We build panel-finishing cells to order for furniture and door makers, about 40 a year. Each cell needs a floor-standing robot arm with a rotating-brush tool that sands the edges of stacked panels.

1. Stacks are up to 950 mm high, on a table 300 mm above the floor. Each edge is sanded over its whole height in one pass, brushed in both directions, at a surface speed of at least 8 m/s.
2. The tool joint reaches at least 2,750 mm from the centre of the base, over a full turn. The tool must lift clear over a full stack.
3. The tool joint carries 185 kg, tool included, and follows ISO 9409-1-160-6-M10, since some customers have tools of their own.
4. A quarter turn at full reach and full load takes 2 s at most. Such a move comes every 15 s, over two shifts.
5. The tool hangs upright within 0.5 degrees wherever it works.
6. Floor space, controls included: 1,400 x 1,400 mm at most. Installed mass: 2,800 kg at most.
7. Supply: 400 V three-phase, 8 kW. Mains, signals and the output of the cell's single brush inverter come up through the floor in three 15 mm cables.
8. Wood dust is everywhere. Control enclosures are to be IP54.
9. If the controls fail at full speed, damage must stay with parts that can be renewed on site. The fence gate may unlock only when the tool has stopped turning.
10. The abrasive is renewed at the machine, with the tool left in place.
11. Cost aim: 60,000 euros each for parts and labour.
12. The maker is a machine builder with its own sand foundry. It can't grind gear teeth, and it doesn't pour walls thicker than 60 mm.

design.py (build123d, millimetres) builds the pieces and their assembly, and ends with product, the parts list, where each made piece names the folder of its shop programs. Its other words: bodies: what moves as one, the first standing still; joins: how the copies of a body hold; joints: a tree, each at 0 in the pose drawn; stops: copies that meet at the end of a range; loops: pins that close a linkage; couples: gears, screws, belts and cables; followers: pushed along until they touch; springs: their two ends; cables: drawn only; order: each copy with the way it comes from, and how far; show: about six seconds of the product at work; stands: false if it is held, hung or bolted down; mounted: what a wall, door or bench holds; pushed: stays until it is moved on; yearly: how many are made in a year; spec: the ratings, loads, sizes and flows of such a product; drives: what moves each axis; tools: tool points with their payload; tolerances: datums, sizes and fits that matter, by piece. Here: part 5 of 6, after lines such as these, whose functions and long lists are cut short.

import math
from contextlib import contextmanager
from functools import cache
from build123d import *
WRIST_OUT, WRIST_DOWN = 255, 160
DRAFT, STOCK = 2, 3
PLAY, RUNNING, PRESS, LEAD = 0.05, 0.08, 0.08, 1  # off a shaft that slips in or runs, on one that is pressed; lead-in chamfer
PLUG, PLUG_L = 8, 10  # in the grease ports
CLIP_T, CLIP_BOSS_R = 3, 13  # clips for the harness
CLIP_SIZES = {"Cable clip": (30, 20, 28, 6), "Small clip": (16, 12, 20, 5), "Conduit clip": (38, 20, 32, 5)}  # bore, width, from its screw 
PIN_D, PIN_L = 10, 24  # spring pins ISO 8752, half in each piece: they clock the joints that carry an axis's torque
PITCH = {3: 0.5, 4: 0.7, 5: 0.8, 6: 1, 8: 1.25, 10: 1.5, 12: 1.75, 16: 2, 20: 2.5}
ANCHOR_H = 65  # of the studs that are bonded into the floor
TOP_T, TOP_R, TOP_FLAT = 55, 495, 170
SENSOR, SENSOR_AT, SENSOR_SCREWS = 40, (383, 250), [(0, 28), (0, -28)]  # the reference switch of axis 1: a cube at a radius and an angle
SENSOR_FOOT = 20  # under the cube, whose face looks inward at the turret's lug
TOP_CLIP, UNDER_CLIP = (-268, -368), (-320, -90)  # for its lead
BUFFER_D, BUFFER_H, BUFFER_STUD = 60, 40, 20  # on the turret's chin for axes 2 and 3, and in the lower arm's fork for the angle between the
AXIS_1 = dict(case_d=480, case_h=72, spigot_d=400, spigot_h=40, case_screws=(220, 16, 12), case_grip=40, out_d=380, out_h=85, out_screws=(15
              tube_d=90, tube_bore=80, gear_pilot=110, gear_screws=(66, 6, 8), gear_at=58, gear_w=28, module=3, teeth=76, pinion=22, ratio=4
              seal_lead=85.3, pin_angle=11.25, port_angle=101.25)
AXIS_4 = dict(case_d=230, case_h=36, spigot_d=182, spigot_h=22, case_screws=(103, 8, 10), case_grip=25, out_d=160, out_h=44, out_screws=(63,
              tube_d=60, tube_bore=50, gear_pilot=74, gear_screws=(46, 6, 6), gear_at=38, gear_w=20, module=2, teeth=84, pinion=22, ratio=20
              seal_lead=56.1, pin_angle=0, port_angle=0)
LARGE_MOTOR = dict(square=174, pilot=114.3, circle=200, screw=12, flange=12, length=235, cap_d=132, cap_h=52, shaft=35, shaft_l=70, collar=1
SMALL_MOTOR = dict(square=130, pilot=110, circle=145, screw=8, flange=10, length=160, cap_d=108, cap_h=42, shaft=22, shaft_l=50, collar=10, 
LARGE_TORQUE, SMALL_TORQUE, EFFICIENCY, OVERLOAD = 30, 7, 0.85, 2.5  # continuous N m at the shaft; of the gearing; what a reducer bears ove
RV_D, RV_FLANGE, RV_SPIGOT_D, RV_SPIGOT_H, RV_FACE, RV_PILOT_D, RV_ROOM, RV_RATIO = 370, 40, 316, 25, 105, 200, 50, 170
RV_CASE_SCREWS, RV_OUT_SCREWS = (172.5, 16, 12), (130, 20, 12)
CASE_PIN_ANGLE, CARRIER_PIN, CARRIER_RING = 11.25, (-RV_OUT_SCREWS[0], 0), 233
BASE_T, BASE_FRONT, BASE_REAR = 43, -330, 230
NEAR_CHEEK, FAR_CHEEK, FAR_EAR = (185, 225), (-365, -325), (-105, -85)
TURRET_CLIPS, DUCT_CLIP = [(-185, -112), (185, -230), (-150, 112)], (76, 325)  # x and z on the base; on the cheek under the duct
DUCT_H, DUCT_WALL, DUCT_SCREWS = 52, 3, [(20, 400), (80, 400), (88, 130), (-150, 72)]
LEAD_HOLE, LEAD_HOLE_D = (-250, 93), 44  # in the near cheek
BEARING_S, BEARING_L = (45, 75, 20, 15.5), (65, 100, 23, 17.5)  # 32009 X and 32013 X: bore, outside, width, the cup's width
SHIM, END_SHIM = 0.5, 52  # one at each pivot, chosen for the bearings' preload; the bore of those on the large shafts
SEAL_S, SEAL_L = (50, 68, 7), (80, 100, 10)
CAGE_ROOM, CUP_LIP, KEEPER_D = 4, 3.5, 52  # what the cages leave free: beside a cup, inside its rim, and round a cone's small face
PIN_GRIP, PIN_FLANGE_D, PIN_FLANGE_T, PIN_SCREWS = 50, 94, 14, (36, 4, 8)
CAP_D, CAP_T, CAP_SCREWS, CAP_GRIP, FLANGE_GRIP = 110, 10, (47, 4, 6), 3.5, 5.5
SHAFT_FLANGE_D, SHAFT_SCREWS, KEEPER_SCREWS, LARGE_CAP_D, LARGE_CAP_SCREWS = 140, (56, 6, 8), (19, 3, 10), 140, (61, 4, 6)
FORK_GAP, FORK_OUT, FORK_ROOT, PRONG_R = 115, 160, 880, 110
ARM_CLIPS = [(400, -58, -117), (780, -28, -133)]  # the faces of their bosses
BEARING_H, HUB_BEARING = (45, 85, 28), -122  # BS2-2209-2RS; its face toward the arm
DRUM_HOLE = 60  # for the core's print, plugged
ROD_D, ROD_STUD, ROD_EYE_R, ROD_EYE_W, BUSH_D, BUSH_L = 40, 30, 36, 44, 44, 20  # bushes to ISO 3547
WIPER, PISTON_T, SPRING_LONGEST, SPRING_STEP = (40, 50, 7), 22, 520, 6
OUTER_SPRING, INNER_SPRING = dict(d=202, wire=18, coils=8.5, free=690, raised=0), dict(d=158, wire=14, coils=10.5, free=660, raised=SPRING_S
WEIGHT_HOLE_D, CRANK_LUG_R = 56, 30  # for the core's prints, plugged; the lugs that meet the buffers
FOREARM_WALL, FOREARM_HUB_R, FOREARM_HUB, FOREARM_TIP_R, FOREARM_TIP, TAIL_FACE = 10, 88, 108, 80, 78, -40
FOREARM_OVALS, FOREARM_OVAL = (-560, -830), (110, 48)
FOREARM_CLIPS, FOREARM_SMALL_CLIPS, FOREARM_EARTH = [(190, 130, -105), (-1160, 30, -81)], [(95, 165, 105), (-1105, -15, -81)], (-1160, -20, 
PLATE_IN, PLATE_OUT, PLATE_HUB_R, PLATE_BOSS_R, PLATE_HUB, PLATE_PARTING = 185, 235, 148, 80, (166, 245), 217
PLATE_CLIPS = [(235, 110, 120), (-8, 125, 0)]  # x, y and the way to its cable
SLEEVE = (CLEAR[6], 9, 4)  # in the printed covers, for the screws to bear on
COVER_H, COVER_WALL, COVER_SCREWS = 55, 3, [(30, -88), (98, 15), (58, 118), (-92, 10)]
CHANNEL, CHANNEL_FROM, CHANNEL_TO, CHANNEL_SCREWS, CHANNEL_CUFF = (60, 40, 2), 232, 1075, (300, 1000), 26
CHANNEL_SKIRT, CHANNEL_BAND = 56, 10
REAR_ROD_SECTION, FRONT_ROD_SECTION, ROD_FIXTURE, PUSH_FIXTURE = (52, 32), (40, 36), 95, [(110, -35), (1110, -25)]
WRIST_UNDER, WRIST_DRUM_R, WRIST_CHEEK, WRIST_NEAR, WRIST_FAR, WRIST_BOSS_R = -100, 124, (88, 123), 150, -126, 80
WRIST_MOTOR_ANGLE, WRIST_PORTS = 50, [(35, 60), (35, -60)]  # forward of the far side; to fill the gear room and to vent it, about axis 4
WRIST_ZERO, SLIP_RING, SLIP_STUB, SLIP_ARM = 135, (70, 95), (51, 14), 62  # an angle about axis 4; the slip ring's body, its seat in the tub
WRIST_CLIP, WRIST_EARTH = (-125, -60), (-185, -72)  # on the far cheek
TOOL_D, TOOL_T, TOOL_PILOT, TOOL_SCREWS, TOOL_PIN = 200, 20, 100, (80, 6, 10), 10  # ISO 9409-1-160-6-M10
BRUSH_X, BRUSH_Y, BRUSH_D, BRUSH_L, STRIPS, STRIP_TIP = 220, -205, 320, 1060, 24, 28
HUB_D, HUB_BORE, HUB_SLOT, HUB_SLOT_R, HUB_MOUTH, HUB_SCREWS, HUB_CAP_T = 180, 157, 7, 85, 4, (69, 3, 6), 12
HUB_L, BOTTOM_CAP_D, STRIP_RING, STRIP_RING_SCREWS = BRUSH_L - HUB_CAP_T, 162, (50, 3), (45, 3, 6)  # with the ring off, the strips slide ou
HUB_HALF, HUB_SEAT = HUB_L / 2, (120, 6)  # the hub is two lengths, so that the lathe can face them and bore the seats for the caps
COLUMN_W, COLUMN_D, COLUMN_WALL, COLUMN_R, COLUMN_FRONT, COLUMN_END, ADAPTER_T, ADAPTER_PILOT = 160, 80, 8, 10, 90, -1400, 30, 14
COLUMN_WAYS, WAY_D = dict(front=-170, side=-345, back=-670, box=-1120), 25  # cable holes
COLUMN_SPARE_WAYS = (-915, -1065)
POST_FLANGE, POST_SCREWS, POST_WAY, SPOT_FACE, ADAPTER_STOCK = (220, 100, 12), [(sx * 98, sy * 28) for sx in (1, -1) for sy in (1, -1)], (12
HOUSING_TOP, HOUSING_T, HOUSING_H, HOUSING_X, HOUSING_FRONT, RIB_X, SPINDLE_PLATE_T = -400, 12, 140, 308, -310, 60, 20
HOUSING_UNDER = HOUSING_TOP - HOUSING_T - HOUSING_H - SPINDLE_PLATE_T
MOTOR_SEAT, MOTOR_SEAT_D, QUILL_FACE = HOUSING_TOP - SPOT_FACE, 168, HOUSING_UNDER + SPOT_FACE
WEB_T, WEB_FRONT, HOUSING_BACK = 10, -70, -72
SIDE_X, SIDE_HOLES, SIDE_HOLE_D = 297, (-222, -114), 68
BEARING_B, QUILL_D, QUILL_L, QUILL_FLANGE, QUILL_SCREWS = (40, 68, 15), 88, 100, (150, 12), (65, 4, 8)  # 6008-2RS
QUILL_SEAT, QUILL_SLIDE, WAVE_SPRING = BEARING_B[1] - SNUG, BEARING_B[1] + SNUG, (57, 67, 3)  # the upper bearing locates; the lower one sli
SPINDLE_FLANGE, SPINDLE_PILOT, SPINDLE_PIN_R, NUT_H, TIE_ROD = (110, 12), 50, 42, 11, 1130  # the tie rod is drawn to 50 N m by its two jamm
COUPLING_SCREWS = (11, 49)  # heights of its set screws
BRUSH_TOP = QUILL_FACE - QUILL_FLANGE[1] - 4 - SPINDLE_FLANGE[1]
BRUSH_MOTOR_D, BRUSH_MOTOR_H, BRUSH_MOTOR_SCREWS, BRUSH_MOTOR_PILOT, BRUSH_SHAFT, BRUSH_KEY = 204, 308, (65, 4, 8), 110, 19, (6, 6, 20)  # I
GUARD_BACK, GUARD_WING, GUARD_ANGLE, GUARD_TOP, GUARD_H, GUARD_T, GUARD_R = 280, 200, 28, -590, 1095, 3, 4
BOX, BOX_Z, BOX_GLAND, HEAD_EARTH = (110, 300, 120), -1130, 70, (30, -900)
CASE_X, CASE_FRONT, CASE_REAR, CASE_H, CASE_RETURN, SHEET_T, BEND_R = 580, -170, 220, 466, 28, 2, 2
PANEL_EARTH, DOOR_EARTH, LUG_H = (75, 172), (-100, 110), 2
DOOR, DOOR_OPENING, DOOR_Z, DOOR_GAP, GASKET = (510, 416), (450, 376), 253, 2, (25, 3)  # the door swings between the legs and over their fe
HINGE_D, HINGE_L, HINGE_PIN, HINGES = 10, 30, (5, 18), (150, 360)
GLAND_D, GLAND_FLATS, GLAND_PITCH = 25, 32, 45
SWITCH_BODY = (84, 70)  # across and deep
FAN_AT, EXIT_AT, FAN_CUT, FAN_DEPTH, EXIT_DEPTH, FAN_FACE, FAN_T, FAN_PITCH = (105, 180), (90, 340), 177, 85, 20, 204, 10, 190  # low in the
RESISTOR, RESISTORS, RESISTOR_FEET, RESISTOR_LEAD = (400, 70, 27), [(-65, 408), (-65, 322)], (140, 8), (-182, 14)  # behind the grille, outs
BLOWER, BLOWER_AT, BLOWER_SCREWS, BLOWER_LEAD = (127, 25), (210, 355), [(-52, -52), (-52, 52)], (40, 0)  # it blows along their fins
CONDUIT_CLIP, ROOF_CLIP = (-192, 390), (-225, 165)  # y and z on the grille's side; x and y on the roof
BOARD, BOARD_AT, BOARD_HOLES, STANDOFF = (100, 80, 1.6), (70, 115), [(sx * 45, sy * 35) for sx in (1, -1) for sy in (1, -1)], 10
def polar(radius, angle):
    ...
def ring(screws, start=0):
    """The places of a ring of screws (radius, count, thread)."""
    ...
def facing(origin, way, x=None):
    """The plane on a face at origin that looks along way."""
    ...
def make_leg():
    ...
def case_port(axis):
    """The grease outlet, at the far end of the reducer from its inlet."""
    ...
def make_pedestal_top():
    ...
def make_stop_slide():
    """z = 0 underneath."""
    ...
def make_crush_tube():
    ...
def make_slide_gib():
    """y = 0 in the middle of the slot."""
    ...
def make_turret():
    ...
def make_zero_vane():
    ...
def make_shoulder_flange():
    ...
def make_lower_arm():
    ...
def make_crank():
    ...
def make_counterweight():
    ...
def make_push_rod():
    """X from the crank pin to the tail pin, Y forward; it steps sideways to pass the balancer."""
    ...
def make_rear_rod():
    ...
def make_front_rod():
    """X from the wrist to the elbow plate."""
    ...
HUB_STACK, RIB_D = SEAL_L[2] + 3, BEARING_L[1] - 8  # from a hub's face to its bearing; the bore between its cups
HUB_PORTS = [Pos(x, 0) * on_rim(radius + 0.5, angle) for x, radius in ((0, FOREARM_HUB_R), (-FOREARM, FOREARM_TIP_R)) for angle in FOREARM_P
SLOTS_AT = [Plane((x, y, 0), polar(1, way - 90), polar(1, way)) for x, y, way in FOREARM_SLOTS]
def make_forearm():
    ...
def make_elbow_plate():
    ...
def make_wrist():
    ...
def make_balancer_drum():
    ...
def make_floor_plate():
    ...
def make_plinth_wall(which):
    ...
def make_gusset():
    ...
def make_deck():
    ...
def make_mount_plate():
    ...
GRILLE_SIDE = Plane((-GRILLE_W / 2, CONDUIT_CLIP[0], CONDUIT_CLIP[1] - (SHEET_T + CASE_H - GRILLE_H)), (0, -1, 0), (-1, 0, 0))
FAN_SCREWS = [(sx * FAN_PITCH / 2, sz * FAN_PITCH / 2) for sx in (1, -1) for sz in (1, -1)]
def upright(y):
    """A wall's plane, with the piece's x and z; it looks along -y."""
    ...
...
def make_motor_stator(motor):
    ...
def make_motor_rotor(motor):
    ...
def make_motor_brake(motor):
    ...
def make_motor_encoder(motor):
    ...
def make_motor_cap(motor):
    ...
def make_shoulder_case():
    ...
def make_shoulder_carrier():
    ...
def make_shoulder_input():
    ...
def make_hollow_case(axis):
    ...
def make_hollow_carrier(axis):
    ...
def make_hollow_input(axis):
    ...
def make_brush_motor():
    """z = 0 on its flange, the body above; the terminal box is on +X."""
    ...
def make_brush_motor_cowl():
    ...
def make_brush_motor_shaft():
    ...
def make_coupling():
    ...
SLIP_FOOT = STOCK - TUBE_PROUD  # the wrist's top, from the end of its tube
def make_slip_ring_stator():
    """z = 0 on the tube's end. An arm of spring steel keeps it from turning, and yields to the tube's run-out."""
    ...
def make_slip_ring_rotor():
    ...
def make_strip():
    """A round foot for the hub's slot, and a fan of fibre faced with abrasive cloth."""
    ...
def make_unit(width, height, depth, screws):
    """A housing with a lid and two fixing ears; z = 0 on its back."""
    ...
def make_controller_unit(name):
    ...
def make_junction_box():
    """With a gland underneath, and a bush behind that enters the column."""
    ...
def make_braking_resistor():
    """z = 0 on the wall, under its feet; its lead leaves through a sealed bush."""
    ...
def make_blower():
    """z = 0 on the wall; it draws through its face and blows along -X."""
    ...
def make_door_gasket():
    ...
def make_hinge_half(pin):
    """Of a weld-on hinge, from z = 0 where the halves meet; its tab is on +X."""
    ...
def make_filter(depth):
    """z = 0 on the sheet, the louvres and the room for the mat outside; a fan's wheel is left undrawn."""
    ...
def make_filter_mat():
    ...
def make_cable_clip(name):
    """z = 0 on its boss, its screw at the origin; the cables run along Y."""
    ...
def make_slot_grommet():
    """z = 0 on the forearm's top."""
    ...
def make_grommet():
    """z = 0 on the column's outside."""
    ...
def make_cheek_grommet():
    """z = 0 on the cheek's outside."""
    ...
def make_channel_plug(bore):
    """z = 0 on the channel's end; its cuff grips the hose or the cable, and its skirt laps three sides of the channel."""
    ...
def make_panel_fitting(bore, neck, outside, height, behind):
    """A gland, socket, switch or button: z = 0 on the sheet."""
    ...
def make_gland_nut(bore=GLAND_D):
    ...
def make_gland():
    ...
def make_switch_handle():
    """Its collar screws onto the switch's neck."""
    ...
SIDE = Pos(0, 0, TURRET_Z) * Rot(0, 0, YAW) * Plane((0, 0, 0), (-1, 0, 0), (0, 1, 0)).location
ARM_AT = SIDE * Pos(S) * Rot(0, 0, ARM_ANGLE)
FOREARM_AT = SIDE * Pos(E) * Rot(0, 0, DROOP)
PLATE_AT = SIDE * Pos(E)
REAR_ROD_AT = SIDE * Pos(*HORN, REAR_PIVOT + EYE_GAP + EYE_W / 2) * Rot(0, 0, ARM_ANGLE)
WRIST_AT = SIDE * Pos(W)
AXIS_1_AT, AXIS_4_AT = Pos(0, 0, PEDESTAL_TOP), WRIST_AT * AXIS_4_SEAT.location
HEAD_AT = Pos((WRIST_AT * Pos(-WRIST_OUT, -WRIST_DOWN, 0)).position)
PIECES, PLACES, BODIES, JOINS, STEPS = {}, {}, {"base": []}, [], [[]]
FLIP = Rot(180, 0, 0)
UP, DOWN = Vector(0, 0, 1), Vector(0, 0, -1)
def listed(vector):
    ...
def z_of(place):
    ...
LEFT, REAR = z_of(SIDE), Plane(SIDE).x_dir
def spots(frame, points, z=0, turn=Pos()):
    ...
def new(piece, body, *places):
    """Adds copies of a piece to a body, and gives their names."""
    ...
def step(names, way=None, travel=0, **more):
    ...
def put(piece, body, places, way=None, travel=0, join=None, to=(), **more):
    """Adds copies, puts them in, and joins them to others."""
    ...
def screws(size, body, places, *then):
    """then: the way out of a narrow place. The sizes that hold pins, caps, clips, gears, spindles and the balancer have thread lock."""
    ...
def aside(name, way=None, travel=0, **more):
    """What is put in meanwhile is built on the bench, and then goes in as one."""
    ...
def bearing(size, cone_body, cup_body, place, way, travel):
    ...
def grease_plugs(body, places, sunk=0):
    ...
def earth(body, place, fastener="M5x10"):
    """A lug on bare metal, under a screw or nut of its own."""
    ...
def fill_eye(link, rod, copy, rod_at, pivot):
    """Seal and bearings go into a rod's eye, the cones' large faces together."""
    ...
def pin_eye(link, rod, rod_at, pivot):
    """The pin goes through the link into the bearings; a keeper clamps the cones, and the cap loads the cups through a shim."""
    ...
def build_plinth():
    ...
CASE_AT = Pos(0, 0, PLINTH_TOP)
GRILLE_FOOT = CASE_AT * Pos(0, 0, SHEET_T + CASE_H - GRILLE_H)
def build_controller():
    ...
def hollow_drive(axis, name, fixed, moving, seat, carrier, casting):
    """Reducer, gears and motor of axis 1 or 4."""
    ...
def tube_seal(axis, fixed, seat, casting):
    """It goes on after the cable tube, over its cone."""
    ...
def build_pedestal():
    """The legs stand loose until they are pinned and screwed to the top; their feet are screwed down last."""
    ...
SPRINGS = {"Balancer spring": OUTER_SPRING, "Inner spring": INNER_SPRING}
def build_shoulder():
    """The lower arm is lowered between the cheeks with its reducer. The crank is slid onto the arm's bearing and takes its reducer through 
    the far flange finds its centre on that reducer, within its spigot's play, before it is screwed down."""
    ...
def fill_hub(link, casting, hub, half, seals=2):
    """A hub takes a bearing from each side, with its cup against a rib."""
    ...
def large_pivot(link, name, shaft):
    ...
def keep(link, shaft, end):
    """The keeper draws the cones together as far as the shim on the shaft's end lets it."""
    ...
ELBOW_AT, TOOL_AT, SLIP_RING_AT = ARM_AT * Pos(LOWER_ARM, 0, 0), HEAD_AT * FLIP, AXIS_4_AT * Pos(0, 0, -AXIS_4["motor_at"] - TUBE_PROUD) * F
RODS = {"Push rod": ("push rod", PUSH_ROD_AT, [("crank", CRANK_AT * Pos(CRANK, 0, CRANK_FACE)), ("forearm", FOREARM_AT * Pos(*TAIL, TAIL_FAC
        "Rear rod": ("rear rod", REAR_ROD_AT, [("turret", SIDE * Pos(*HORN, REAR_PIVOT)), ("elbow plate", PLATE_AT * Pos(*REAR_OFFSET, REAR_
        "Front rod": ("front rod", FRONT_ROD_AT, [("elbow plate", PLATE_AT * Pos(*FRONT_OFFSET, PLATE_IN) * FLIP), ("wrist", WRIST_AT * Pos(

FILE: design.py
def build_arm():
    with aside("forearm", Plane(ARM_AT).x_dir, 400):
        put("Forearm", "forearm", FOREARM_AT)
        grease_plugs("forearm", [FOREARM_AT * port for port in HUB_PORTS], 1.5)
        fill_hub("lower arm", "Forearm", ELBOW_AT, FOREARM_HUB)
        fill_hub("wrist", "Forearm", WRIST_AT, FOREARM_TIP)
        for slot in SLOTS_AT:
            put("Slot grommet", "forearm", FOREARM_AT * slot.location, z_of(FOREARM_AT * slot.location), 30, "press", ["Forearm-1"])
    fit_clips("forearm")
    earth("forearm", FOREARM_AT * Pos(FOREARM_EARTH) * FLIP)
    shaft = ELBOW_AT * Pos(0, 0, -FORK_OUT)
    large_pivot("lower arm", "Elbow", shaft)
    put("Elbow sleeve", "lower arm", ELBOW_AT * Pos(0, 0, FOREARM_HUB - HUB_STACK), LEFT, 150)
    with aside("elbow plate", LEFT, 80):
        put("Elbow plate", "elbow plate", PLATE_AT)
        fill_hub("lower arm", "Elbow plate", ELBOW_AT * Pos(0, 0, PLATE_MIDDLE), PLATE_HALF, seals=1)
    keep("lower arm", shaft, FORK_OUT + ELBOW_END)
    put("Elbow cap", "elbow plate", PLATE_AT * Pos(0, 0, PLATE_HUB[1]), LEFT, 30)
    screws("M6x16", "elbow plate", spots(PLATE_AT, ring(LARGE_CAP_SCREWS, 45), PLATE_HUB[1] + CAP_GRIP))
    grease_plugs("elbow plate", [PLATE_AT * Pos(0, 0, PLATE_HUB[1] + end_of("elbow cap"))])
    with aside("wrist", DOWN, 500):
        put("Wrist", "wrist", WRIST_AT)
        grease_plugs("wrist", spots(AXIS_4_AT, WRIST_PORTS, -AXIS_4["motor_at"] - STOCK, FLIP))
        hollow_drive(AXIS_4, "Wrist", "wrist", "head", AXIS_4_AT, TOOL_AT * Pos(0, 0, -WRIST_DOWN - WRIST_UNDER), "Wrist-1")
        flange = put("Tool flange", "head", TOOL_AT, DOWN, 20)
        screws("M10x25", "head", spots(TOOL_AT, ring(AXIS_4["out_screws"], 30), -10.5))
        tube = put("Wrist tube", "head", TOOL_AT * Pos(0, 0, -6), DOWN, 170, "press", flange)
        tube_seal(AXIS_4, "wrist", AXIS_4_AT, "Wrist-1")
        step(new("Slip ring stator", "wrist", SLIP_RING_AT) + new("Slip ring rotor", "head", SLIP_RING_AT), UP, 30)
        JOINS.append(["Slip ring rotor-1", *tube, "press"])
        screws("M6x16", "wrist", [SLIP_RING_AT * Pos(SLIP_ARM, 0, SLIP_FOOT + 2)])
        put("Dowel 10x24", "head", TOOL_AT * Pos(*TOOL_DOWEL, -10), DOWN, 20, "press", flange)
        fit_clips("wrist")
        earth("wrist", WRIST_AT * Pos(*WRIST_EARTH, WRIST_FAR + STOCK) * FLIP)
    shaft = WRIST_AT * Pos(0, 0, WRIST_NEAR) * FLIP
    large_pivot("wrist", "Wrist", shaft)
    put("Wrist sleeve", "wrist", WRIST_AT * Pos(0, 0, WRIST_END), -LEFT, 80)
    keep("wrist", shaft, WRIST_NEAR - WRIST_END)
    for piece, (rod, rod_at, pivots) in RODS.items():
        with aside(rod, UP if rod == "front rod" else REAR, 150):
            copy = put(piece, rod, rod_at)[0]
            for link, pivot in pivots:
                fill_eye(link, rod, copy, rod_at, pivot)
        for link, pivot in pivots:
            pin_eye(link, rod, rod_at, pivot)


CHANNEL_Z = (REAR_ROD_SECTION[1] + CHANNEL[1]) / 2


def clip_on(frame, at, across, way, name="Small clip"):
    """at: its screw; across: from there to its cable; way: out of the face."""
    return name, frame * Plane(at, across, way).location

CLIPS = {"controller": [("Conduit clip", GRILLE_FOOT * GRILLE_SIDE.location), clip_on(CASE_AT, (*ROOF_CLIP, 2 * SHEET_T + CASE_H), (0, 1, 0), UP)],
         "pedestal top": [clip_on(AXIS_1_AT, TOP_CLIP, (0.3, 1, 0), UP), clip_on(AXIS_1_AT, (*UNDER_CLIP, -TOP_T), (0, 1, 0), DOWN)],
         "turret": [*(clip_on(SIDE, (x, BASE_T, z), across, (0, 1, 0), "Cable clip") for (x, z), across in zip(TURRET_CLIPS, ((0, 0, -1), (-1, 0, 0), (0, 0, 1)))), clip_on(SIDE, (*DUCT_CLIP, NEAR_CHEEK[1]), (-1, 0, 0), UP)],
         "lower arm": [clip_on(ARM_AT, at, (0, -1, 0), DOWN, "Cable clip") for at in ARM_CLIPS],
         "elbow plate": [clip_on(PLATE_AT, (x, y, PLATE_OUT), polar(1, across), UP) for x, y, across in PLATE_CLIPS],
         "forearm": [*(clip_on(FOREARM_AT, at, across, DOWN, "Cable clip") for at, across in zip(FOREARM_CLIPS, ((1, 0, 0), (0, 1, 0)))), *(clip_on(FOREARM_AT, at, (0, 1, 0), (0, 0, at[2])) for at in FOREARM_SMALL_CLIPS)],
         "wrist": [clip_on(WRIST_AT, (*WRIST_CLIP, WRIST_FAR + STOCK), (0, 1, 0), DOWN)]}


def body_of(link):
    return "base" if link in ("controller", "pedestal top") else link


def build_cable_ways():
    seat = REAR_ROD_AT * Pos(0, 0, REAR_ROD_SECTION[1] / 2)
    with aside("channel", LEFT, 70):
        channel = put("Cable channel", "rear rod", seat)
        for piece, x, way in (("Channel plug", CHANNEL_FROM, -1), ("Channel gland", CHANNEL_TO, 1)):
            end = REAR_ROD_AT * Plane((x, 0, CHANNEL_Z), (0, way, 0), (way, 0, 0)).location
            put(piece, "rear rod", end, z_of(end), CHANNEL_SKIRT + 10, "press", channel)
    screws("M6x16", "rear rod", spots(seat, [(x, 0) for x in CHANNEL_SCREWS], CHANNEL[2]))
    fit_clips("elbow plate")
    for piece, body, place, points in (("Cable duct", "turret", SIDE * Pos(0, 0, NEAR_CHEEK[1]), DUCT_SCREWS), ("Elbow cover", "elbow plate", PLATE_AT * Pos(0, 0, PLATE_OUT), COVER_SCREWS)):
        put(piece, body, place, LEFT, 70)
        put("Compression sleeve", body, spots(place, points), LEFT, 70)
        put("Washer M6", body, spots(place, points, SLEEVE[2]), LEFT, 70)
        screws("M6x16", body, spots(place, points, SLEEVE[2] + 1.6))


def fit_clips(link):
    for name, place in CLIPS[link]:
        put(name, body_of(link), place, z_of(place), 10)
        screws("M6x16" if name == "Cable clip" else "M5x10 with nylon patch", body_of(link), [place * Pos(0, 0, CLIP_T)])


COLUMN_REAR = COLUMN_FRONT + COLUMN_D
BOX_AT = HEAD_AT * Plane((0, COLUMN_REAR, BOX_Z), (-1, 0, 0), (0, 1, 0)).location


def build_spindle(brush, axis):
    motor, quill = axis * Pos(0, 0, MOTOR_SEAT), axis * Pos(0, 0, SPINDLE_SHOULDER)
    coupling = quill * Pos(0, 0, QUILL_L + NUT_H + 1)
    lower, upper = spots(coupling * upright(-BRUSH_SHAFT / 2 - 16).location, [(0, z) for z in COUPLING_SCREWS])
    turned_out = motor * Rot(0, 0, 0 if brush == "brush 1" else 180)
    with aside("motor of " + brush, UP, 60):
        step(new("Brush motor", "head", turned_out) + new("Brush motor cowl", "head", turned_out) + new("Brush motor shaft", brush, motor))
        put("Key 6x6x20", brush, motor * key_seat(BRUSH_SHAFT, BRUSH_KEY, -24).location, Vector(1, 0, 0), 10, "press", [f"Brush motor shaft-{brush[-1]}"])
    screws("M8x25", "head", spots(motor, ring(BRUSH_MOTOR_SCREWS, 45), SPOT_FACE - HOUSING_T, FLIP))
    with aside("spindle of " + brush, DOWN, 200):
        housing = put("Quill", "head", quill)
        put("Wave spring", "head", quill * Pos(0, 0, BEARING_B[2]), DOWN, 25)
        bearing("6008", brush, "head", quill, DOWN, 25)
        spindle = put("Spindle", brush, quill, DOWN, 150)
        put("Spindle spacer", brush, quill * Pos(0, 0, BEARING_B[2]), UP, 140)
        bearing("6008", brush, "head", quill * Pos(0, 0, QUILL_L - BEARING_B[2]), UP, 60)
        JOINS.append([BODIES["head"][-1], *housing, "press"])
        put("Lock nut", brush, quill * Pos(0, 0, QUILL_L), UP, 50)
        put("Key 6x6x20", brush, quill * key_seat(BRUSH_SHAFT, BRUSH_KEY, SPINDLE_KEY).location, Vector(1, 0, 0), 10, "press", spindle)
        put("Coupling", brush, coupling, UP, 40)
        put("Set screw with thread lock", brush, lower, z_of(lower), 25)
        put("Dowel 10x24", brush, quill * Pos(SPINDLE_PIN_R, 0, -28), DOWN, 20, "press", spindle)
    screws("M8x30", "head", spots(quill, ring(QUILL_SCREWS), 0, FLIP))
    put("Set screw with thread lock", brush, upper, z_of(upper), 25)


def build_brush(brush, axis):
    """Its tie rod, with two jammed nuts for a head, is screwed into the spindle. Worn strips are changed with the brush in place, by the ring."""
    top = axis * Pos(0, 0, BRUSH_TOP)
    hub = top * Pos(0, 0, -HUB_CAP_T - HUB_L)
    bottom = hub * Pos(0, 0, -HUB_CAP_T) * FLIP
    with aside(brush, DOWN, 40):
        middle = hub * Pos(0, 0, HUB_HALF)
        upper = put("Brush hub", brush, middle)
        dowels = put("Dowel 10x24", brush, spots(middle, ring(HUB_SCREWS), -12), DOWN, 20, "press", upper)
        put("Brush hub", brush, middle * FLIP, DOWN, 20, "press", dowels)
        for piece, place in (("Top cap", top), ("Bottom cap", bottom)):
            put(piece, brush, place, z_of(place), 20)
            screws("M6x20", brush, spots(place, ring(HUB_SCREWS), -HUB_SCREWS[2] - 0.5))
        put("Abrasive strip", brush, [hub * Pos(0, 0, 0.1 - HUB_CAP_T) * Rot(0, 0, (k + 0.5) * 360 / STRIPS) for k in range(STRIPS)], DOWN, BRUSH_L + 10)
        put("Strip ring", brush, bottom, DOWN, 10)
        screws("M6x16", brush, spots(bottom, ring(STRIP_RING_SCREWS), STRIP_RING[1]))
        put("Tie rod with nylon patch", brush, top * Pos(0, 0, 18), DOWN, TIE_ROD)
        put("Washer M16", brush, bottom, DOWN, 50)
        for k in range(2):
            put("Nut M16", brush, bottom * Pos(0, 0, 3 + 14.8 * k), DOWN, 50)


def grommets(*ways):
    for at, way in ways:
        put("Grommet", "head", HEAD_AT * facing(at, way).location, Vector(way), 15)


def build_head():
    forward, wall = Vector(0, -1, 0), HEAD_AT * Plane((-HOUSING_T / 2, 0, HOUSING_UNDER + SPINDLE_PLATE_T), (0, 1, 0), (1, 0, 0)).location
    axes = {f"brush {k + 1}": HEAD_AT * Pos(*at) for k, at in enumerate(BRUSHES)}
    with aside("head", DOWN, 40):
        column = put("Head column", "head", HEAD_AT * Pos(0, COLUMN_MIDDLE))
        adapter = put("Head adapter", "head", HEAD_AT * Pos(0, 0, -ADAPTER_T), UP, 20, "weld", column)
        lower = put("Spindle plate", "head", HEAD_AT * Pos(0, 0, HOUSING_UNDER), DOWN, 20, "weld", column)
        walls = put("Housing rib", "head", [wall * Pos(0, 0, side * RIB_X) for side in (1, -1)], UP, 20, "weld", lower + column)
        walls += put("Housing side", "head", [wall * Pos(0, 0, side * SIDE_X) for side in (1, -1)], UP, 20, "weld", lower)
        for k, side in enumerate((1, -1)):
            back = HEAD_AT * upright(HOUSING_BACK + HOUSING_T / 2).location * Pos(side * (RIB_X + SIDE_X) / 2, HOUSING_UNDER + SPINDLE_PLATE_T)
            walls += put("Housing back", "head", back, UP, HOUSING_H + 10, "weld", lower + [walls[k], walls[k + 2]])
        upper = put("Motor plate", "head", HEAD_AT * Pos(0, 0, HOUSING_TOP - HOUSING_T), forward, 520, "weld", walls + column)
        webs = [HEAD_AT * Plane((side * RIB_X - WEB_T / 2, 0, HOUSING_TOP), (0, 1, 0), (1, 0, 0)).location for side in (1, -1)]
        put("Head web", "head", webs, forward, 420, "weld", column + adapter + upper)
        grommets(((0, COLUMN_FRONT, COLUMN_WAYS["front"]), (0, -1, 0)), *(((side * COLUMN_W / 2, COLUMN_MIDDLE, COLUMN_WAYS["side"]), (side, 0, 0)) for side in (1, -1)))
        put("Centring ring", "head", HEAD_AT * Pos(0, 0, -ADAPTER_PILOT), UP, 20, "glue", adapter)
        for brush, axis in axes.items():
            build_spindle(brush, axis)
    put("Washer M10", "head", spots(TOOL_AT, ring(TOOL_SCREWS), ADAPTER_T), DOWN, 10)
    screws("M10x45", "head", spots(TOOL_AT, ring(TOOL_SCREWS), ADAPTER_T + 2))
    flange = HEAD_AT * Pos(0, COLUMN_MIDDLE, POST_TOP)
    with aside("guard", DOWN, 30):
        post = put("Guard post", "head", HEAD_AT * Pos(0, COLUMN_MIDDLE))
        put("Post flange", "head", flange, UP, 20, "weld", post)
        heel = Vector(GUARD_WING, GUARD_R + GUARD_T) + polar(GUARD_R + GUARD_T, GUARD_ANGLE - 90)  # where the guard's back begins
        put("Brush guard", "head", HEAD_AT * Pos(GUARD_BACK / 2, COLUMN_FRONT, GUARD_TOP - GUARD_H) * Rot(0, 0, 180 - GUARD_ANGLE) * Pos(-heel), forward, 20, "weld", post)
        put("Junction box", "head", BOX_AT, -forward, 20)
        screws("M5x10 with nylon patch", "head", spots(BOX_AT, [(x, z - BOX_Z) for x, z in BOX_SCREWS], 3))  # liquid lock would crack the polycarbonate
        earth("head", BOX_AT * Pos(-HEAD_EARTH[0], HEAD_EARTH[1] - BOX_Z))
        grommets(((0, COLUMN_REAR, COLUMN_WAYS["back"]), (0, 1, 0)), *(((COLUMN_W / 2, COLUMN_MIDDLE, z), (1, 0, 0)) for z in COLUMN_SPARE_WAYS))
    screws("M10x30", "head", spots(flange, POST_SCREWS, 0, FLIP))
    for brush, axis in axes.items():
        build_brush(brush, axis)


for build in (build_plinth, build_controller, build_pedestal, build_shoulder, build_arm, build_cable_ways, build_head):
    build()


# ======== What each piece is
def made(material, finish, *names):
    PIECES.update({name: {"folder": name.lower().replace(" ", "_"), "material": material, "finish": finish} for name in names})


def bought(name, what, finish=None, grams=None, material="steel C45", **more):
    PIECES[name] = {"bought": what, **({"finish": finish, "material": material} if finish else {}), **({"grams": grams} if grams else {}), **more}


def threads(d, points, top, bottom, pitch=None, male=False):
    return [{"male": male, "d": d, "pitch": pitch or PITCH[d], "from": [x, y, top], "to": [x, y, bottom]} for x, y in points]


YELLOW, DARK, PALE, BLACK, BLACKED, CENTRE = "#f6c400 paint", "#4b4b4d paint", "#cfcecb paint", "#1c1c1e paint", "blackened steel", [(0, 0)]
made("mild steel S235", PALE, "Floor plate", "Long wall", "Short wall", "Gusset", "Deck")
made("mild steel S235", "#9c9691 paint", "Mount plate")
made("steel DC01", BLACK, "Controller floor", "Controller shell", "Controller frame", "Controller door", "Controller panel")
made("steel DC01", BLACKED, "Zero vane")
made("steel DC01", "#847d79 paint", "Controller roof", "Controller grille", "Cable hood")
made("steel DC01", BLACK, "Hood cheek")
made("FR4", "green plastic", "Brake board")
made("ductile iron", DARK, "Leg", "Pedestal top")
made("ductile iron", YELLOW, "Turret", "Shoulder flange", "Lower arm", "Crank", "Rear rod", "Front rod", "Balancer drum")
made("cast iron", YELLOW, "Counterweight")
made("aluminium A356", YELLOW, "Forearm", "Elbow plate", "Wrist", "Push rod")  # in temper T6 to ASTM B26: heat-treated before they are machined
made("alloy steel 42CrMo4", BLACKED, "Pivot pin", "Trunnion pin", "Rod pin", "Hub pin", "Stop slide", "Elbow shaft", "Wrist shaft", "Spindle")
made("alloy steel 42CrMo4", "chrome", "Balancer rod")
made("steel C45", BLACKED, "Keeper", "Large keeper", "Slide gib", "Elbow sleeve", "Wrist sleeve", "Turret tube", "Wrist tube", "Tool flange", "Centring ring", "Spindle spacer",
     "Rod eye", "Balancer piston")
made("aluminium 6061-T6", YELLOW, "Balancer head")
made("case-hardening steel 16MnCr5", "steel", "Turret gear", "Wrist gear", "Turret pinion", "Wrist pinion")
made("spring steel", BLACKED, *SPRINGS)
made("structural steel S355", "zinc steel", "Crush tube")
made("aluminium 6061-T6", DARK, "Pivot cap", "Elbow cap")
made("aluminium 6061-T6", "#e2e0dc paint", "Head adapter", "Motor plate", "Spindle plate", "Housing side", "Housing rib", "Housing back", "Head web", "Post flange")
made("aluminium 6063-T6", "#e2e0dc paint", "Head column", "Guard post")
made("aluminium 5052-H32", "#e2e0dc paint", "Brush guard")
made("aluminium 6061-T6", "aluminium", "Quill", "Top cap", "Bottom cap", "Strip ring")
made("aluminium 6063-T6", "aluminium", "Brush hub")
made("aluminium 6063-T6", YELLOW, "Cable channel")
made("PA12", YELLOW, "Cable duct", "Elbow cover")
PIECES["Balancer rod"]["threads"] = threads(20, CENTRE, -ROD_STUD, -5, male=True)  # set in its eye with thread lock
PIECES["Spindle"]["threads"] = threads(16, CENTRE, -24, 6) + threads(40, CENTRE, QUILL_L + 1, QUILL_L + NUT_H + 1, 1.5, True)
PIECES["Rod eye"]["threads"] = [{"male": False, "d": 20, "pitch": PITCH[20], "from": [ROD_NECK, 0, 0], "to": [BUSH_D / 2, 0, 0]}]

for name in PLACES:
    kind, *size = name.split()
    if kind == "Screw":
        bought(name, ("ISO7380 " if "button" in size else "ISO4762 ") + size[0])
    elif kind in ("O-ring", "Dowel"):
        bought(name, ("ORING " if kind == "O-ring" else "ISO2338 ") + size[0])
    elif kind == "Seal":
        bought(name, "rotary lip seal DIN 3760 " + size[0], "black rubber", material="rubber NBR")
    elif kind == "Key":
        bought(name, "parallel key DIN 6885 A " + size[0], "steel")
    elif kind == "Bearing":
        what = {"6008": "sealed ball bearing {}-2RS", "BS2-2209": "sealed spherical roller bearing {}-2RS, 45x85x28"}.get(size[0], "tapered roller bearing {} X")
        bought(name, what.format(size[0]), "steel", material="bearing steel 100Cr6")
for name, what in (("Levelling screw", "ISO4017 M20x60"), ("Washer M20", "ISO7089 M20"), ("Washer M16", "ISO7089 M16"), ("Washer M10", "ISO7089 M10"), ("Washer M6", "ISO7089 M6"),
                   ("Nut M20", "ISO4032 M20"), ("Nut M16", "ISO4032 M16"), ("Nut M5", "ISO4032 M5"), ("Clinch nut M5", "CLINCH M5"), ("Earth stud", "STUD M5x12"),
                   ("Tie rod with nylon patch", f"ROD M16x{TIE_ROD}"), ("Grease plug with sealant", f"ISO4026 M{PLUG}x{PLUG_L}"), ("Set screw with thread lock", "ISO4026 M6x16"),
                   ("Standoff", f"STANDOFF M3x{STANDOFF}"), ("Anchor stud", f"ROD M20x{ANCHOR_H}")):
    bought(name, what)
bought("Bush", f"wrapped plain bush ISO 3547, PTFE-lined, {ROD_D}x{BUSH_D}x{BUSH_L}", "steel")
bought("Cup shim", f"bearing shim 68x75x{SHIM}", "steel")
bought("End shim", f"shim DIN 988 {END_SHIM}x{BEARING_L[0]}x{SHIM}", "steel")
bought("Spring pin", f"slotted spring pin ISO 8752 {PIN_D}x{PIN_L}", BLACKED, material="spring steel")
bought("Wave spring", "wave spring for a bearing of 68, free height 6, 250 N at 3", BLACKED, 15, "spring steel")
bought("Rod wiper", "rod wiper {}x{}x{} in a steel case".format(*WIPER), "black rubber", material="rubber NBR")
bought("Buffer", f"rubber buffer {BUFFER_D} x {BUFFER_H} with a stud M12, 70 Shore A", "black rubber", 220, "rubber NR", threads=threads(12, CENTRE, 0, -BUFFER_STUD, male=True))
bought("Elbow buffer", f"polyurethane buffer {BUFFER_D} x {BUFFER_H} with a stud M12, 90 Shore A", "black rubber", 220, "TPU", threads=threads(12, CENTRE, 0, -BUFFER_STUD, male=True))
bought("Reference switch", f"inductive proximity switch, cube {SENSOR} on a foot of {SENSOR_FOOT}, flush, range 20, 24 V", "black plastic", 130, "PBT-GF30")
bought("Core plug", f"cup plug for a hole of {WEIGHT_HOLE_D}", "black rubber", material="rubber NBR")
bought("Cheek grommet", f"cable bush for a hole of {LEAD_HOLE_D}", "black rubber", material="rubber EPDM")
bought("Blanking plug", f"blanking plug for a hole of {DRUM_HOLE}", "black rubber", material="rubber NBR")
bought("Earth lug", "ring lug M5 with a toothed washer", "zinc steel", material="copper")
for name, (d, width, *_) in CLIP_SIZES.items():
    bought(name, f"rubber-lined cable clip DIN 3016, {d} x {width}", BLACKED, d, "steel DC01")
bought("Slot grommet", "oval cable grommet for a slot of {} x {}".format(*FOREARM_OVAL), "black rubber", material="rubber EPDM")
bought("Grommet", f"cable grommet for a hole of {WAY_D} in a wall of {COLUMN_WALL}", "black rubber", material="rubber EPDM")
for name, what in (("Channel plug", "hose entry plug"), ("Channel gland", "cable entry plug with strain relief")):
    bought(name, what + " for box section {} x {} x {}".format(*CHANNEL), "#f6c400 plastic", material="rubber EPDM")
bought("Compression sleeve", "compression limiter for M6, 9 x 4", "zinc steel")
bought("Washer M8", "large washer DIN 440 M8", "zinc steel")
bought("Lock nut", "self-locking shaft nut KMK 8", "steel", threads=threads(40, CENTRE, 0, NUT_H, 1.5))
for size, motor, rating, grams in (("Large", LARGE_MOTOR, f"5.5 kW, {LARGE_TORQUE} N m continuous to 1750 rpm, 90 N m peak, 4000 rpm at most, with 35 N m brake", (7500, 10500, 6500, 3200, 400, 250)),
                                   ("Small", SMALL_MOTOR, f"1.5 kW, {SMALL_TORQUE} N m continuous to 2000 rpm, 21 N m peak, 4000 rpm at most, with 8 N m brake", (2400, 3200, 1900, 1100, 400, 150))):
    for part, weight in zip(("case", "stator", "rotor", "brake", "encoder", "cap"), grams):
        bought(f"{size} motor {part}", f"AC servo motor {rating} and absolute encoder", {"case": BLACK, "cap": "#c01c2c plastic", "stator": "copper"}.get(part, "steel"), weight,
               "PA6-GF30" if part == "cap" else "steel C45")
    PIECES[f"{size} motor rotor"]["threads"] = threads(motor["end_screw"], CENTRE, motor["shaft_l"], motor["shaft_l"] - 22)
for name, axis, rating, tilting, grams in (("Turret", AXIS_1, 4900, 34300, (42000, 66000, 3200)), ("Wrist", AXIS_4, 490, 1760, (4800, 6500, 1000))):
    what, depth = f"hollow cycloidal reducer, ratio {axis['ratio']}, {rating} N m, with its main bearings for {tilting} N m", 25 if axis is AXIS_1 else 22
    bought(name + " reducer case", what, BLACK, grams[0],
           threads=[{"male": False, "d": PLUG, "pitch": PITCH[PLUG], "from": listed(case_port(axis).position), "to": listed((case_port(axis) * Pos(0, 0, -PLUG_L - 5)).position)}])
    bought(name + " reducer carrier", what, BLACKED, grams[1], threads=threads(axis["out_screws"][2], ring(axis["out_screws"], 15 if axis is AXIS_1 else 30), axis["out_h"], axis["out_h"] - depth))
    bought(name + " reducer input", what, "steel", grams[2], threads=threads(axis["gear_screws"][2], ring(axis["gear_screws"]), -axis["gear_at"], 16 - axis["gear_at"]))
SHOULDER_REDUCER = f"cycloidal reducer, ratio {RV_RATIO}, 4400 N m, with its main bearings for 8800 N m"
bought("Shoulder reducer case", SHOULDER_REDUCER, BLACK, 20000)
bought("Shoulder reducer carrier", SHOULDER_REDUCER, "steel", 45000, threads=threads(12, ring(RV_OUT_SCREWS, 9), RV_FACE, RV_FACE - 23))
bought("Shoulder reducer input", SHOULDER_REDUCER, "steel", 1300)
BRUSH_DRIVE = "three-phase gear motor 400 V 0.75 kW, 600 rpm, 12 N m, flange B14, with thermal switch"
bought("Brush motor", BRUSH_DRIVE, "#1f6a70 paint", 10500, "aluminium A380", threads=threads(8, ring(BRUSH_MOTOR_SCREWS, 45), 0, 18))
bought("Brush motor cowl", BRUSH_DRIVE, "#5d9498 paint", 500, "steel DC01")
bought("Brush motor shaft", BRUSH_DRIVE, "steel", 4000)
bought("Coupling", "jaw coupling, bores 19 with keyways, 35 N m", "aluminium", 320, "aluminium 6061-T6",
       threads=[{"male": False, "d": 6, "pitch": PITCH[6], "from": [0, -27, z], "to": [0, -BRUSH_SHAFT / 2, z]} for z in COUPLING_SCREWS])
SLIP_RING_UNIT = "capsule slip ring IP65, four rings 400 V 10 A and two for signals"
bought("Slip ring stator", SLIP_RING_UNIT, BLACK, 450, "aluminium 6061-T6")
bought("Slip ring rotor", SLIP_RING_UNIT, "aluminium", 250, "aluminium 6061-T6")
bought("Abrasive strip", "sanding strip, tampico fibre and abrasive cloth, 70 high", "#9b8f7c plastic", 220, "PA6")
bought("Junction box", "terminal box IP65 with glands and 400 V terminals", "#d8d6d6 plastic", 1400, "PC")
for name, what, grams in (("Servo amplifier", "six-axis servo amplifier 400 V 12 kVA with braking chopper and safe torque off", 11000), ("Motion computer", "robot motion computer 24 V 60 W", 2500),
                          ("Safety relay", "safety relay unit 24 V, PL e, four two-channel inputs, monitored reset, instant and delayed force-guided outputs 6 A", 500),
                          ("Power supply", "power supply 400 V to 24 V 20 A", 1400), ("Contactor", "twin safety contactor 400 V 32 A with auxiliary contacts, coils 24 V", 1000),
                          ("Standstill monitor", "sensorless standstill monitor for motors to 690 V, PL e, two channels, 24 V, force-guided outputs", 250),
                          ("Breaker", "circuit breaker, three poles, 400 V 25 A", 700), ("Battery box", "encoder battery box with four C cells, 6 V", 400),
                          ("Terminal block", "covered terminal block 400 V 32 A with earth terminals", 350)):
    bought(name, what, "#55585c plastic", grams, "PC-ABS V0")
bought("Braking resistor", "finned braking resistor 30 ohm 600 W, IP65, with thermal switch", "aluminium", 1500, "aluminium 6063-T6", threads=threads(5, [(side * RESISTOR_FEET[0], 0) for side in (1, -1)], 0, 10))
bought("Blower", f"flat radial blower {BLOWER[0]} x {BLOWER[1]}, IP68, 24 V 12 W, 55 m3/h", "black plastic", 320, "PBT-GF30 V0", threads=threads(5, BLOWER_SCREWS, 0, 10))
bought("Filter fan", f"filter fan IP54 for a cut-out of {FAN_CUT}, 24 V 14 W, 180 m3/h", "black plastic", 900, "PC-ABS V0", threads=threads(4, FAN_SCREWS, 0, FAN_T))
bought("Exit filter", f"exit filter IP54 for a cut-out of {FAN_CUT}", "black plastic", 300, "PC-ABS V0", threads=threads(4, FAN_SCREWS, 0, FAN_T))
for name, unit in (("Inlet mat", "Filter fan"), ("Exit mat", "Exit filter")):
    bought(name, PIECES[unit]["bought"], "#d8d6d6 plastic", 10, "felt")
bought("Door gasket", "self-adhesive foam strip {} x {}".format(*GASKET), "black rubber", material="foam")
for name in ("Hinge pin", "Hinge socket"):
    bought(name, f"weld-on lift-off hinge {HINGE_D} x {2 * HINGE_L}", BLACK, material="mild steel S235")
MAIN_SWITCH = "main switch for a door, six poles and an early-break contact, 400 V 40 A, with a lockable handle"
bought("Main switch", MAIN_SWITCH, "black plastic", 400, "PA6 V0", threads=threads(22, CENTRE, 0, -12, 1, True))
bought("Switch handle", MAIN_SWITCH, "#c01c2c plastic", 50, "PA6 V0", threads=threads(22, CENTRE, 0, 11, 1))
bought("Pendant socket", "socket 22 mm, 17 poles, 24 V, for a teach pendant with stop button, enabling switch and mode key", "nickel", 60, "brass C360", threads=threads(22, CENTRE, 0, -25, 1, True))
bought("Cable gland", "cable gland M25x1.5", "black plastic", 20, "PA6", threads=threads(GLAND_D, CENTRE, 0, -10, 1.5, True))
bought("Gland nut", "gland lock nut M25x1.5", "black plastic", 5, "PA6", threads=threads(GLAND_D, CENTRE, 0, 6, 1.5))
bought("Stop button", "emergency stop button 22 mm, two break contacts 24 V", "#c01c2c plastic", 70, "PA6", threads=threads(22, CENTRE, 0, -40, 1, True))
bought("Button nut", "ring nut M22x1", "black plastic", 5, "PA6", threads=threads(22, CENTRE, 0, 5, 1))


def copies(name, part):
    return [place * part for place in PLACES[name]]


if __name__ == "__main__":
    assembly = Compound(children=[
        *copies("Floor plate", make_floor_plate()),  # Floor plate
        *copies("Long wall", make_plinth_wall("long")),  # Long wall
        *copies("Gusset", make_gusset()),  # Gusset
        *copies("Short wall", make_plinth_wall("short")),  # Short wall
        *copies("Deck", make_deck()),  # Deck
        *copies("Mount plate", make_mount_plate()),  # Mount plate
        *copies("Controller floor", make_controller_floor()),  # Controller floor
        *copies("Controller shell", make_controller_shell()),  # Controller shell
        *copies("Controller frame", make_controller_frame()),  # Controller frame
        *copies("Controller panel", make_controller_panel()),  # Controller panel
        *copies("Controller grille", make_controller_grille()),  # Controller grille
        *copies("Cable hood", make_cable_hood()),  # Cable hood
        *copies("Hood cheek", make_hood_cheek()),  # Hood cheek
        *copies("Controller roof", make_controller_roof()),  # Controller roof
        *copies("Brake board", make_brake_board()),  # Brake board
        *copies("Controller door", make_controller_door()),  # Controller door
        *copies("Leg", make_leg()),  # Leg
        *copies("Pedestal top", make_pedestal_top()),  # Pedestal top
        *copies("Turret gear", make_centre_gear("turret gear", AXIS_1)),  # Turret gear
        *copies("Turret pinion", make_pinion("turret pinion", AXIS_1, LARGE_MOTOR)),  # Turret pinion
        *copies("Keeper", make_turned("keeper")),  # Keeper
        *copies("Stop slide", make_stop_slide()),  # Stop slide
        *copies("Crush tube", make_crush_tube()),  # Crush tube
        *copies("Slide gib", make_slide_gib()),  # Slide gib
        *copies("Turret", make_turret()),  # Turret
        *copies("Zero vane", make_zero_vane()),  # Zero vane
        *copies("Turret tube", make_turned("turret tube")),  # Turret tube
        *copies("Shoulder flange", make_shoulder_flange()),  # Shoulder flange
        *copies("Lower arm", make_lower_arm()),  # Lower arm
        *copies("Hub pin", make_hub_pin()),  # Hub pin
        *copies("Balancer drum", make_balancer_drum()),  # Balancer drum
        *copies("Balancer head", make_balancer_head()),  # Balancer head
        *copies("Balancer rod", make_balancer_rod()),  # Balancer rod
        *copies("Rod eye", make_rod_eye()),  # Rod eye
        *copies("Balancer spring", make_balancer_spring(OUTER_SPRING)),  # Balancer spring
        *copies("Inner spring", make_balancer_spring(INNER_SPRING)),  # Inner spring
        *copies("Balancer piston", make_turned("balancer piston")),  # Balancer piston
        *copies("Trunnion pin", make_flanged_pin("trunnion pin", PIN_SCREWS, None)),  # Trunnion pin
        *copies("Rod pin", make_rod_pin()),  # Rod pin
        *copies("Crank", make_crank()),  # Crank
        *copies("Counterweight", make_counterweight()),  # Counterweight
        *copies("Forearm", make_forearm()),  # Forearm
        *copies("Elbow shaft", make_flanged_pin("elbow shaft", SHAFT_SCREWS, KEEPER_SCREWS)),  # Elbow shaft
        *copies("Elbow sleeve", make_turned("elbow sleeve")),  # Elbow sleeve

        *copies("Elbow plate", make_elbow_plate()),  # Elbow plate
        *copies("Large keeper", make_large_keeper()),  # Large keeper
        *copies("Elbow cap", make_cap("elbow cap", LARGE_CAP_SCREWS)),  # Elbow cap
        *copies("Wrist", make_wrist()),  # Wrist
        *copies("Wrist gear", make_centre_gear("wrist gear", AXIS_4)),  # Wrist gear
        *copies("Wrist pinion", make_pinion("wrist pinion", AXIS_4, SMALL_MOTOR)),  # Wrist pinion
        *copies("Tool flange", make_tool_flange()),  # Tool flange
        *copies("Wrist tube", make_turned("wrist tube")),  # Wrist tube
        *copies("Wrist shaft", make_flanged_pin("wrist shaft", SHAFT_SCREWS, KEEPER_SCREWS)),  # Wrist shaft
        *copies("Wrist sleeve", make_turned("wrist sleeve")),  # Wrist sleeve
        *copies("Push rod", make_push_rod()),  # Push rod
        *copies("Pivot pin", make_flanged_pin("pivot pin", PIN_SCREWS, (0, 1, 10))),  # Pivot pin
        *copies("Pivot cap", make_cap("pivot cap", CAP_SCREWS)),  # Pivot cap
        *copies("Rear rod", make_rear_rod()),  # Rear rod
        *copies("Front rod", make_front_rod()),  # Front rod
        *copies("Cable channel", make_cable_channel()),  # Cable channel
        *copies("Cable duct", make_cable_duct()),  # Cable duct
        *copies("Elbow cover", make_elbow_cover()),  # Elbow cover
        *copies("Centring ring", make_turned("centring ring")),  # Centring ring
        *copies("Head column", make_column()),  # Head column
        *copies("Head adapter", make_adapter()),  # Head adapter
        *copies("Spindle plate", make_spindle_plate()),  # Spindle plate
        *copies("Housing rib", make_housing_rib()),  # Housing rib
        *copies("Housing side", make_housing_side()),  # Housing side
        *copies("Housing back", make_housing_back()),  # Housing back
        *copies("Motor plate", make_motor_plate()),  # Motor plate
        *copies("Head web", make_head_web()),  # Head web
        *copies("Guard post", make_guard_post()),  # Guard post
        *copies("Post flange", make_post_flange()),  # Post flange
        *copies("Brush guard", make_brush_guard()),  # Brush guard
        *copies("Quill", make_quill()),  # Quill
        *copies("Spindle", make_spindle()),  # Spindle
        *copies("Spindle spacer", make_turned("spindle spacer")),  # Spindle spacer
        *copies("Brush hub", make_brush_hub()),  # Brush hub
        *copies("Bottom cap", make_hub_cap("bottom cap")),  # Bottom cap
        *copies("Top cap", make_hub_cap("top cap")),  # Top cap
        *copies("Strip ring", make_strip_ring()),  # Strip ring
        *copies("Levelling screw", make_screw(20, 60, "hex")),  # Levelling screw
        *copies("Anchor stud", make_pin(20, -ANCHOR_H, 0)),  # Anchor stud
        *copies("Washer M20", make_ring(21, 37, 3)),  # Washer M20
        *copies("Nut M20", make_nut(20, 18)),  # Nut M20
        *copies("Clinch nut M5", make_clinch_nut()),  # Clinch nut M5
        *copies("Earth lug", make_ring(5.3, 10, LUG_H)),  # Earth lug
        *copies("Cable gland", make_gland()),  # Cable gland
        *copies("Gland nut", make_gland_nut()),  # Gland nut
        *copies("Standoff", make_ring(3, 4.2, STANDOFF)),  # Standoff
        *copies("Servo amplifier", make_controller_unit("Servo amplifier")),  # Servo amplifier
        *copies("Motion computer", make_controller_unit("Motion computer")),  # Motion computer
        *copies("Power supply", make_controller_unit("Power supply")),  # Power supply
        *copies("Safety relay", make_controller_unit("Safety relay")),  # Safety relay
        *copies("Contactor", make_controller_unit("Contactor")),  # Contactor
        *copies("Standstill monitor", make_controller_unit("Standstill monitor")),  # Standstill monitor
        *copies("Breaker", make_controller_unit("Breaker")),  # Breaker
        *copies("Battery box", make_controller_unit("Battery box")),  # Battery box
        *copies("Terminal block", make_controller_unit("Terminal block")),  # Terminal block
        *copies("Earth stud", make_ring(0, 5, 12)),  # Earth stud
        *copies("Nut M5", make_nut(5, 4.7)),  # Nut M5
        *copies("Braking resistor", make_braking_resistor()),  # Braking resistor
        *copies("Blower", make_blower()),  # Blower
        *copies("Filter fan", make_filter(FAN_DEPTH)),  # Filter fan
        *copies("Exit filter", make_filter(EXIT_DEPTH)),  # Exit filter
        *copies("Inlet mat", make_filter_mat()),  # Inlet mat
        *copies("Exit mat", make_filter_mat()),  # Exit mat
        *copies("Door gasket", make_door_gasket()),  # Door gasket
        *copies("Hinge pin", make_hinge_half(True)),  # Hinge pin
        *copies("Hinge socket", make_hinge_half(False)),  # Hinge socket
        *copies("Main switch", make_panel_fitting(0, 22, *SWITCH_BODY, 12)),  # Main switch
        *copies("Switch handle", make_switch_handle()),  # Switch handle
        *copies("Pendant socket", make_panel_fitting(0, 22, 30, 22, 25)),  # Pendant socket
        *copies("Stop button", make_panel_fitting(0, 22, 40, 30, 40)),  # Stop button
        *copies("Button nut", make_ring(22, 30, 5)),  # Button nut
        *copies("Grease plug with sealant", make_set_screw(PLUG, PLUG_L)),  # Grease plug with sealant
        *copies("Spring pin", make_spring_pin()),  # Spring pin
        *copies("Buffer", make_buffer()),  # Buffer
        *copies("Elbow buffer", make_buffer()),  # Elbow buffer
        *copies("Reference switch", make_unit(SENSOR, SENSOR, SENSOR_FOOT + SENSOR, SENSOR_SCREWS)),  # Reference switch
        *copies("Cheek grommet", make_cheek_grommet()),  # Cheek grommet
        *copies("Turret reducer case", make_hollow_case(AXIS_1)),  # Turret reducer case
        *copies("Turret reducer carrier", make_hollow_carrier(AXIS_1)),  # Turret reducer carrier
        *copies("Turret reducer input", make_hollow_input(AXIS_1)),  # Turret reducer input
        *copies("Large motor case", make_motor_case(LARGE_MOTOR)),  # Large motor case
        *copies("Large motor stator", make_motor_stator(LARGE_MOTOR)),  # Large motor stator
        *copies("Large motor brake", make_motor_brake(LARGE_MOTOR)),  # Large motor brake
        *copies("Large motor encoder", make_motor_encoder(LARGE_MOTOR)),  # Large motor encoder
        *copies("Large motor cap", make_motor_cap(LARGE_MOTOR)),  # Large motor cap
        *copies("Large motor rotor", make_motor_rotor(LARGE_MOTOR)),  # Large motor rotor
        *copies("Cable clip", make_cable_clip("Cable clip")),  # Cable clip
        *copies("Small clip", make_cable_clip("Small clip")),  # Small clip
        *copies("Conduit clip", make_cable_clip("Conduit clip")),  # Conduit clip
        *copies("Slot grommet", make_slot_grommet()),  # Slot grommet
        *copies("Shoulder reducer case", make_shoulder_case()),  # Shoulder reducer case
        *copies("Shoulder reducer carrier", make_shoulder_carrier()),  # Shoulder reducer carrier
        *copies("Shoulder reducer input", make_shoulder_input()),  # Shoulder reducer input
        *copies("Bush", make_ring(ROD_D, BUSH_D + PRESS, BUSH_L, 0.5)),  # Bush
        *copies("Blanking plug", make_blanking_plug()),  # Blanking plug
        *copies("Rod wiper", make_seal(*WIPER)),  # Rod wiper
        *copies("Core plug", make_core_plug()),  # Core plug
        *copies("End shim", make_ring(END_SHIM, BEARING_L[0] - PLAY, SHIM)),  # End shim
        *copies("Wrist reducer case", make_hollow_case(AXIS_4)),  # Wrist reducer case
        *copies("Wrist reducer carrier", make_hollow_carrier(AXIS_4)),  # Wrist reducer carrier
        *copies("Wrist reducer input", make_hollow_input(AXIS_4)),  # Wrist reducer input
        *copies("Small motor case", make_motor_case(SMALL_MOTOR)),  # Small motor case
        *copies("Small motor stator", make_motor_stator(SMALL_MOTOR)),  # Small motor stator
        *copies("Small motor brake", make_motor_brake(SMALL_MOTOR)),  # Small motor brake
        *copies("Small motor encoder", make_motor_encoder(SMALL_MOTOR)),  # Small motor encoder
        *copies("Small motor cap", make_motor_cap(SMALL_MOTOR)),  # Small motor cap
        *copies("Small motor rotor", make_motor_rotor(SMALL_MOTOR)),  # Small motor rotor
        *copies("Washer M8", make_ring(9, 28, 3)),  # Washer M8
        *copies("Slip ring stator", make_slip_ring_stator()),  # Slip ring stator
        *copies("Slip ring rotor", make_slip_ring_rotor()),  # Slip ring rotor
        *copies("Cup shim", make_ring(BEARING_S[1] - 2 * CUP_LIP, BEARING_S[1] - 0.2, SHIM)),  # Cup shim
        *copies("Channel plug", make_channel_plug(30)),  # Channel plug
        *copies("Channel gland", make_channel_plug(16)),  # Channel gland
        *copies("Compression sleeve", make_ring(*SLEEVE)),  # Compression sleeve
        *copies("Washer M6", make_ring(6.4, 12, 1.6)),  # Washer M6
        *copies("Junction box", make_junction_box()),  # Junction box
        *copies("Grommet", make_grommet()),  # Grommet
        *copies("Brush motor", make_brush_motor()),  # Brush motor
        *copies("Brush motor cowl", make_brush_motor_cowl()),  # Brush motor cowl
        *copies("Brush motor shaft", make_brush_motor_shaft()),  # Brush motor shaft
        *copies("Wave spring", make_ring(*WAVE_SPRING)),  # Wave spring
        *copies("Lock nut", make_lock_nut()),  # Lock nut
        *copies("Coupling", make_coupling()),  # Coupling
        *copies("Set screw with thread lock", make_set_screw(6, 16)),  # Set screw with thread lock
        *copies("Washer M10", make_ring(10.5, 20, 2)),  # Washer M10
        *copies("Abrasive strip", make_strip()),  # Abrasive strip
        *copies("Tie rod with nylon patch", make_pin(16, -TIE_ROD, 0)),  # Tie rod with nylon patch
        *copies("Washer M16", make_ring(17, 30, 3)),  # Washer M16
        *copies("Nut M16", make_nut(16, 14.8)),  # Nut M16
        *copies("Bearing 32009 inner", make_race(BEARING_S, False)),  # Bearing 32009 inner
        *copies("Bearing 32009 outer", make_race(BEARING_S, True)),  # Bearing 32009 outer
        *copies("Bearing 32013 inner", make_race(BEARING_L, False)),  # Bearing 32013 inner
        *copies("Bearing 32013 outer", make_race(BEARING_L, True)),  # Bearing 32013 outer
        *copies("Bearing 6008 inner", make_ball_race(BEARING_B, False)),  # Bearing 6008 inner
        *copies("Bearing 6008 outer", make_ball_race(BEARING_B, True)),  # Bearing 6008 outer
        *copies("Bearing BS2-2209 inner", make_spherical_race(BEARING_H, False)),  # Bearing BS2-2209 inner
        *copies("Bearing BS2-2209 outer", make_spherical_race(BEARING_H, True)),  # Bearing BS2-2209 outer
        *copies("Dowel 10x24", make_pin(10, 0, 24)),  # Dowel 10x24
        *copies("Dowel 10x30", make_pin(10, 0, 30)),  # Dowel 10x30
        *copies("Key 10x8x45", make_key(LARGE_MOTOR["key"])),  # Key 10x8x45
        *copies("Key 6x6x20", make_key(BRUSH_KEY)),  # Key 6x6x20
        *copies("Key 6x6x32", make_key(SMALL_MOTOR["key"])),  # Key 6x6x32
        *copies("O-ring 106x3", make_o_ring(106, 3)),  # O-ring 106x3
        *copies("O-ring 117x2", make_o_ring(117, 2)),  # O-ring 117x2
        *copies("O-ring 121x2", make_o_ring(121, 2)),  # O-ring 121x2
        *copies("O-ring 177x3", make_o_ring(177, 3)),  # O-ring 177x3
        *copies("O-ring 233x3", make_o_ring(CARRIER_RING, 3)),  # O-ring 233x3
        *copies("O-ring 311x3", make_o_ring(311, 3)),  # O-ring 311x3
        *copies("O-ring 395x3", make_o_ring(395, 3)),  # O-ring 395x3
        *copies("O-ring 76x3", make_o_ring(76, 3)),  # O-ring 76x3
        *copies("Screw M10x120 with thread lock", make_screw(10, 120)),  # Screw M10x120 with thread lock
        *copies("Screw M10x25 button with thread lock", make_screw(10, 25, "button")),  # Screw M10x25 button with thread lock
        *copies("Screw M10x25 with thread lock", make_screw(10, 25)),  # Screw M10x25 with thread lock
        *copies("Screw M10x30 button with thread lock", make_screw(10, 30, "button")),  # Screw M10x30 button with thread lock
        *copies("Screw M10x30 with thread lock", make_screw(10, 30)),  # Screw M10x30 with thread lock
        *copies("Screw M10x45", make_screw(10, 45)),  # Screw M10x45
        *copies("Screw M12x30", make_screw(12, 30)),  # Screw M12x30
        *copies("Screw M12x50", make_screw(12, 50)),  # Screw M12x50
        *copies("Screw M12x60", make_screw(12, 60)),  # Screw M12x60
        *copies("Screw M16x50", make_screw(16, 50)),  # Screw M16x50
        *copies("Screw M16x60", make_screw(16, 60)),  # Screw M16x60
        *copies("Screw M20x60 with thread lock", make_screw(20, 60)),  # Screw M20x60 with thread lock
        *copies("Screw M20x80", make_screw(20, 80)),  # Screw M20x80
        *copies("Screw M3x6", make_screw(3, 6)),  # Screw M3x6
        *copies("Screw M4x10 button", make_screw(4, 10, "button")),  # Screw M4x10 button
        *copies("Screw M5x10", make_screw(5, 10)),  # Screw M5x10
        *copies("Screw M5x10 with nylon patch", make_screw(5, 10)),  # Screw M5x10 with nylon patch
        *copies("Screw M6x16 with thread lock", make_screw(6, 16)),  # Screw M6x16 with thread lock
        *copies("Screw M6x20 with thread lock", make_screw(6, 20)),  # Screw M6x20 with thread lock
        *copies("Screw M8x20 with thread lock", make_screw(8, 20)),  # Screw M8x20 with thread lock
        *copies("Screw M8x25 with thread lock", make_screw(8, 25)),  # Screw M8x25 with thread lock
        *copies("Screw M8x30 with thread lock", make_screw(8, 30)),  # Screw M8x30 with thread lock
        *copies("Seal 50x68x7", make_seal(*SEAL_S)),  # Seal 50x68x7
        *copies("Seal 60x75x8", make_seal(60, 75, 8)),  # Seal 60x75x8
        *copies("Seal 80x100x10", make_seal(80, 100, 10)),  # Seal 80x100x10
        *copies("Seal 90x110x12", make_seal(90, 110, 12)),  # Seal 90x110x12
    ])


# ======== Motion
def hinge(name, fixed, moves, place, axis, **more):
    return {"name": name, "type": "hinge", "on": fixed, "moves": moves, "at": listed(place.position), "axis": listed(axis), **more}
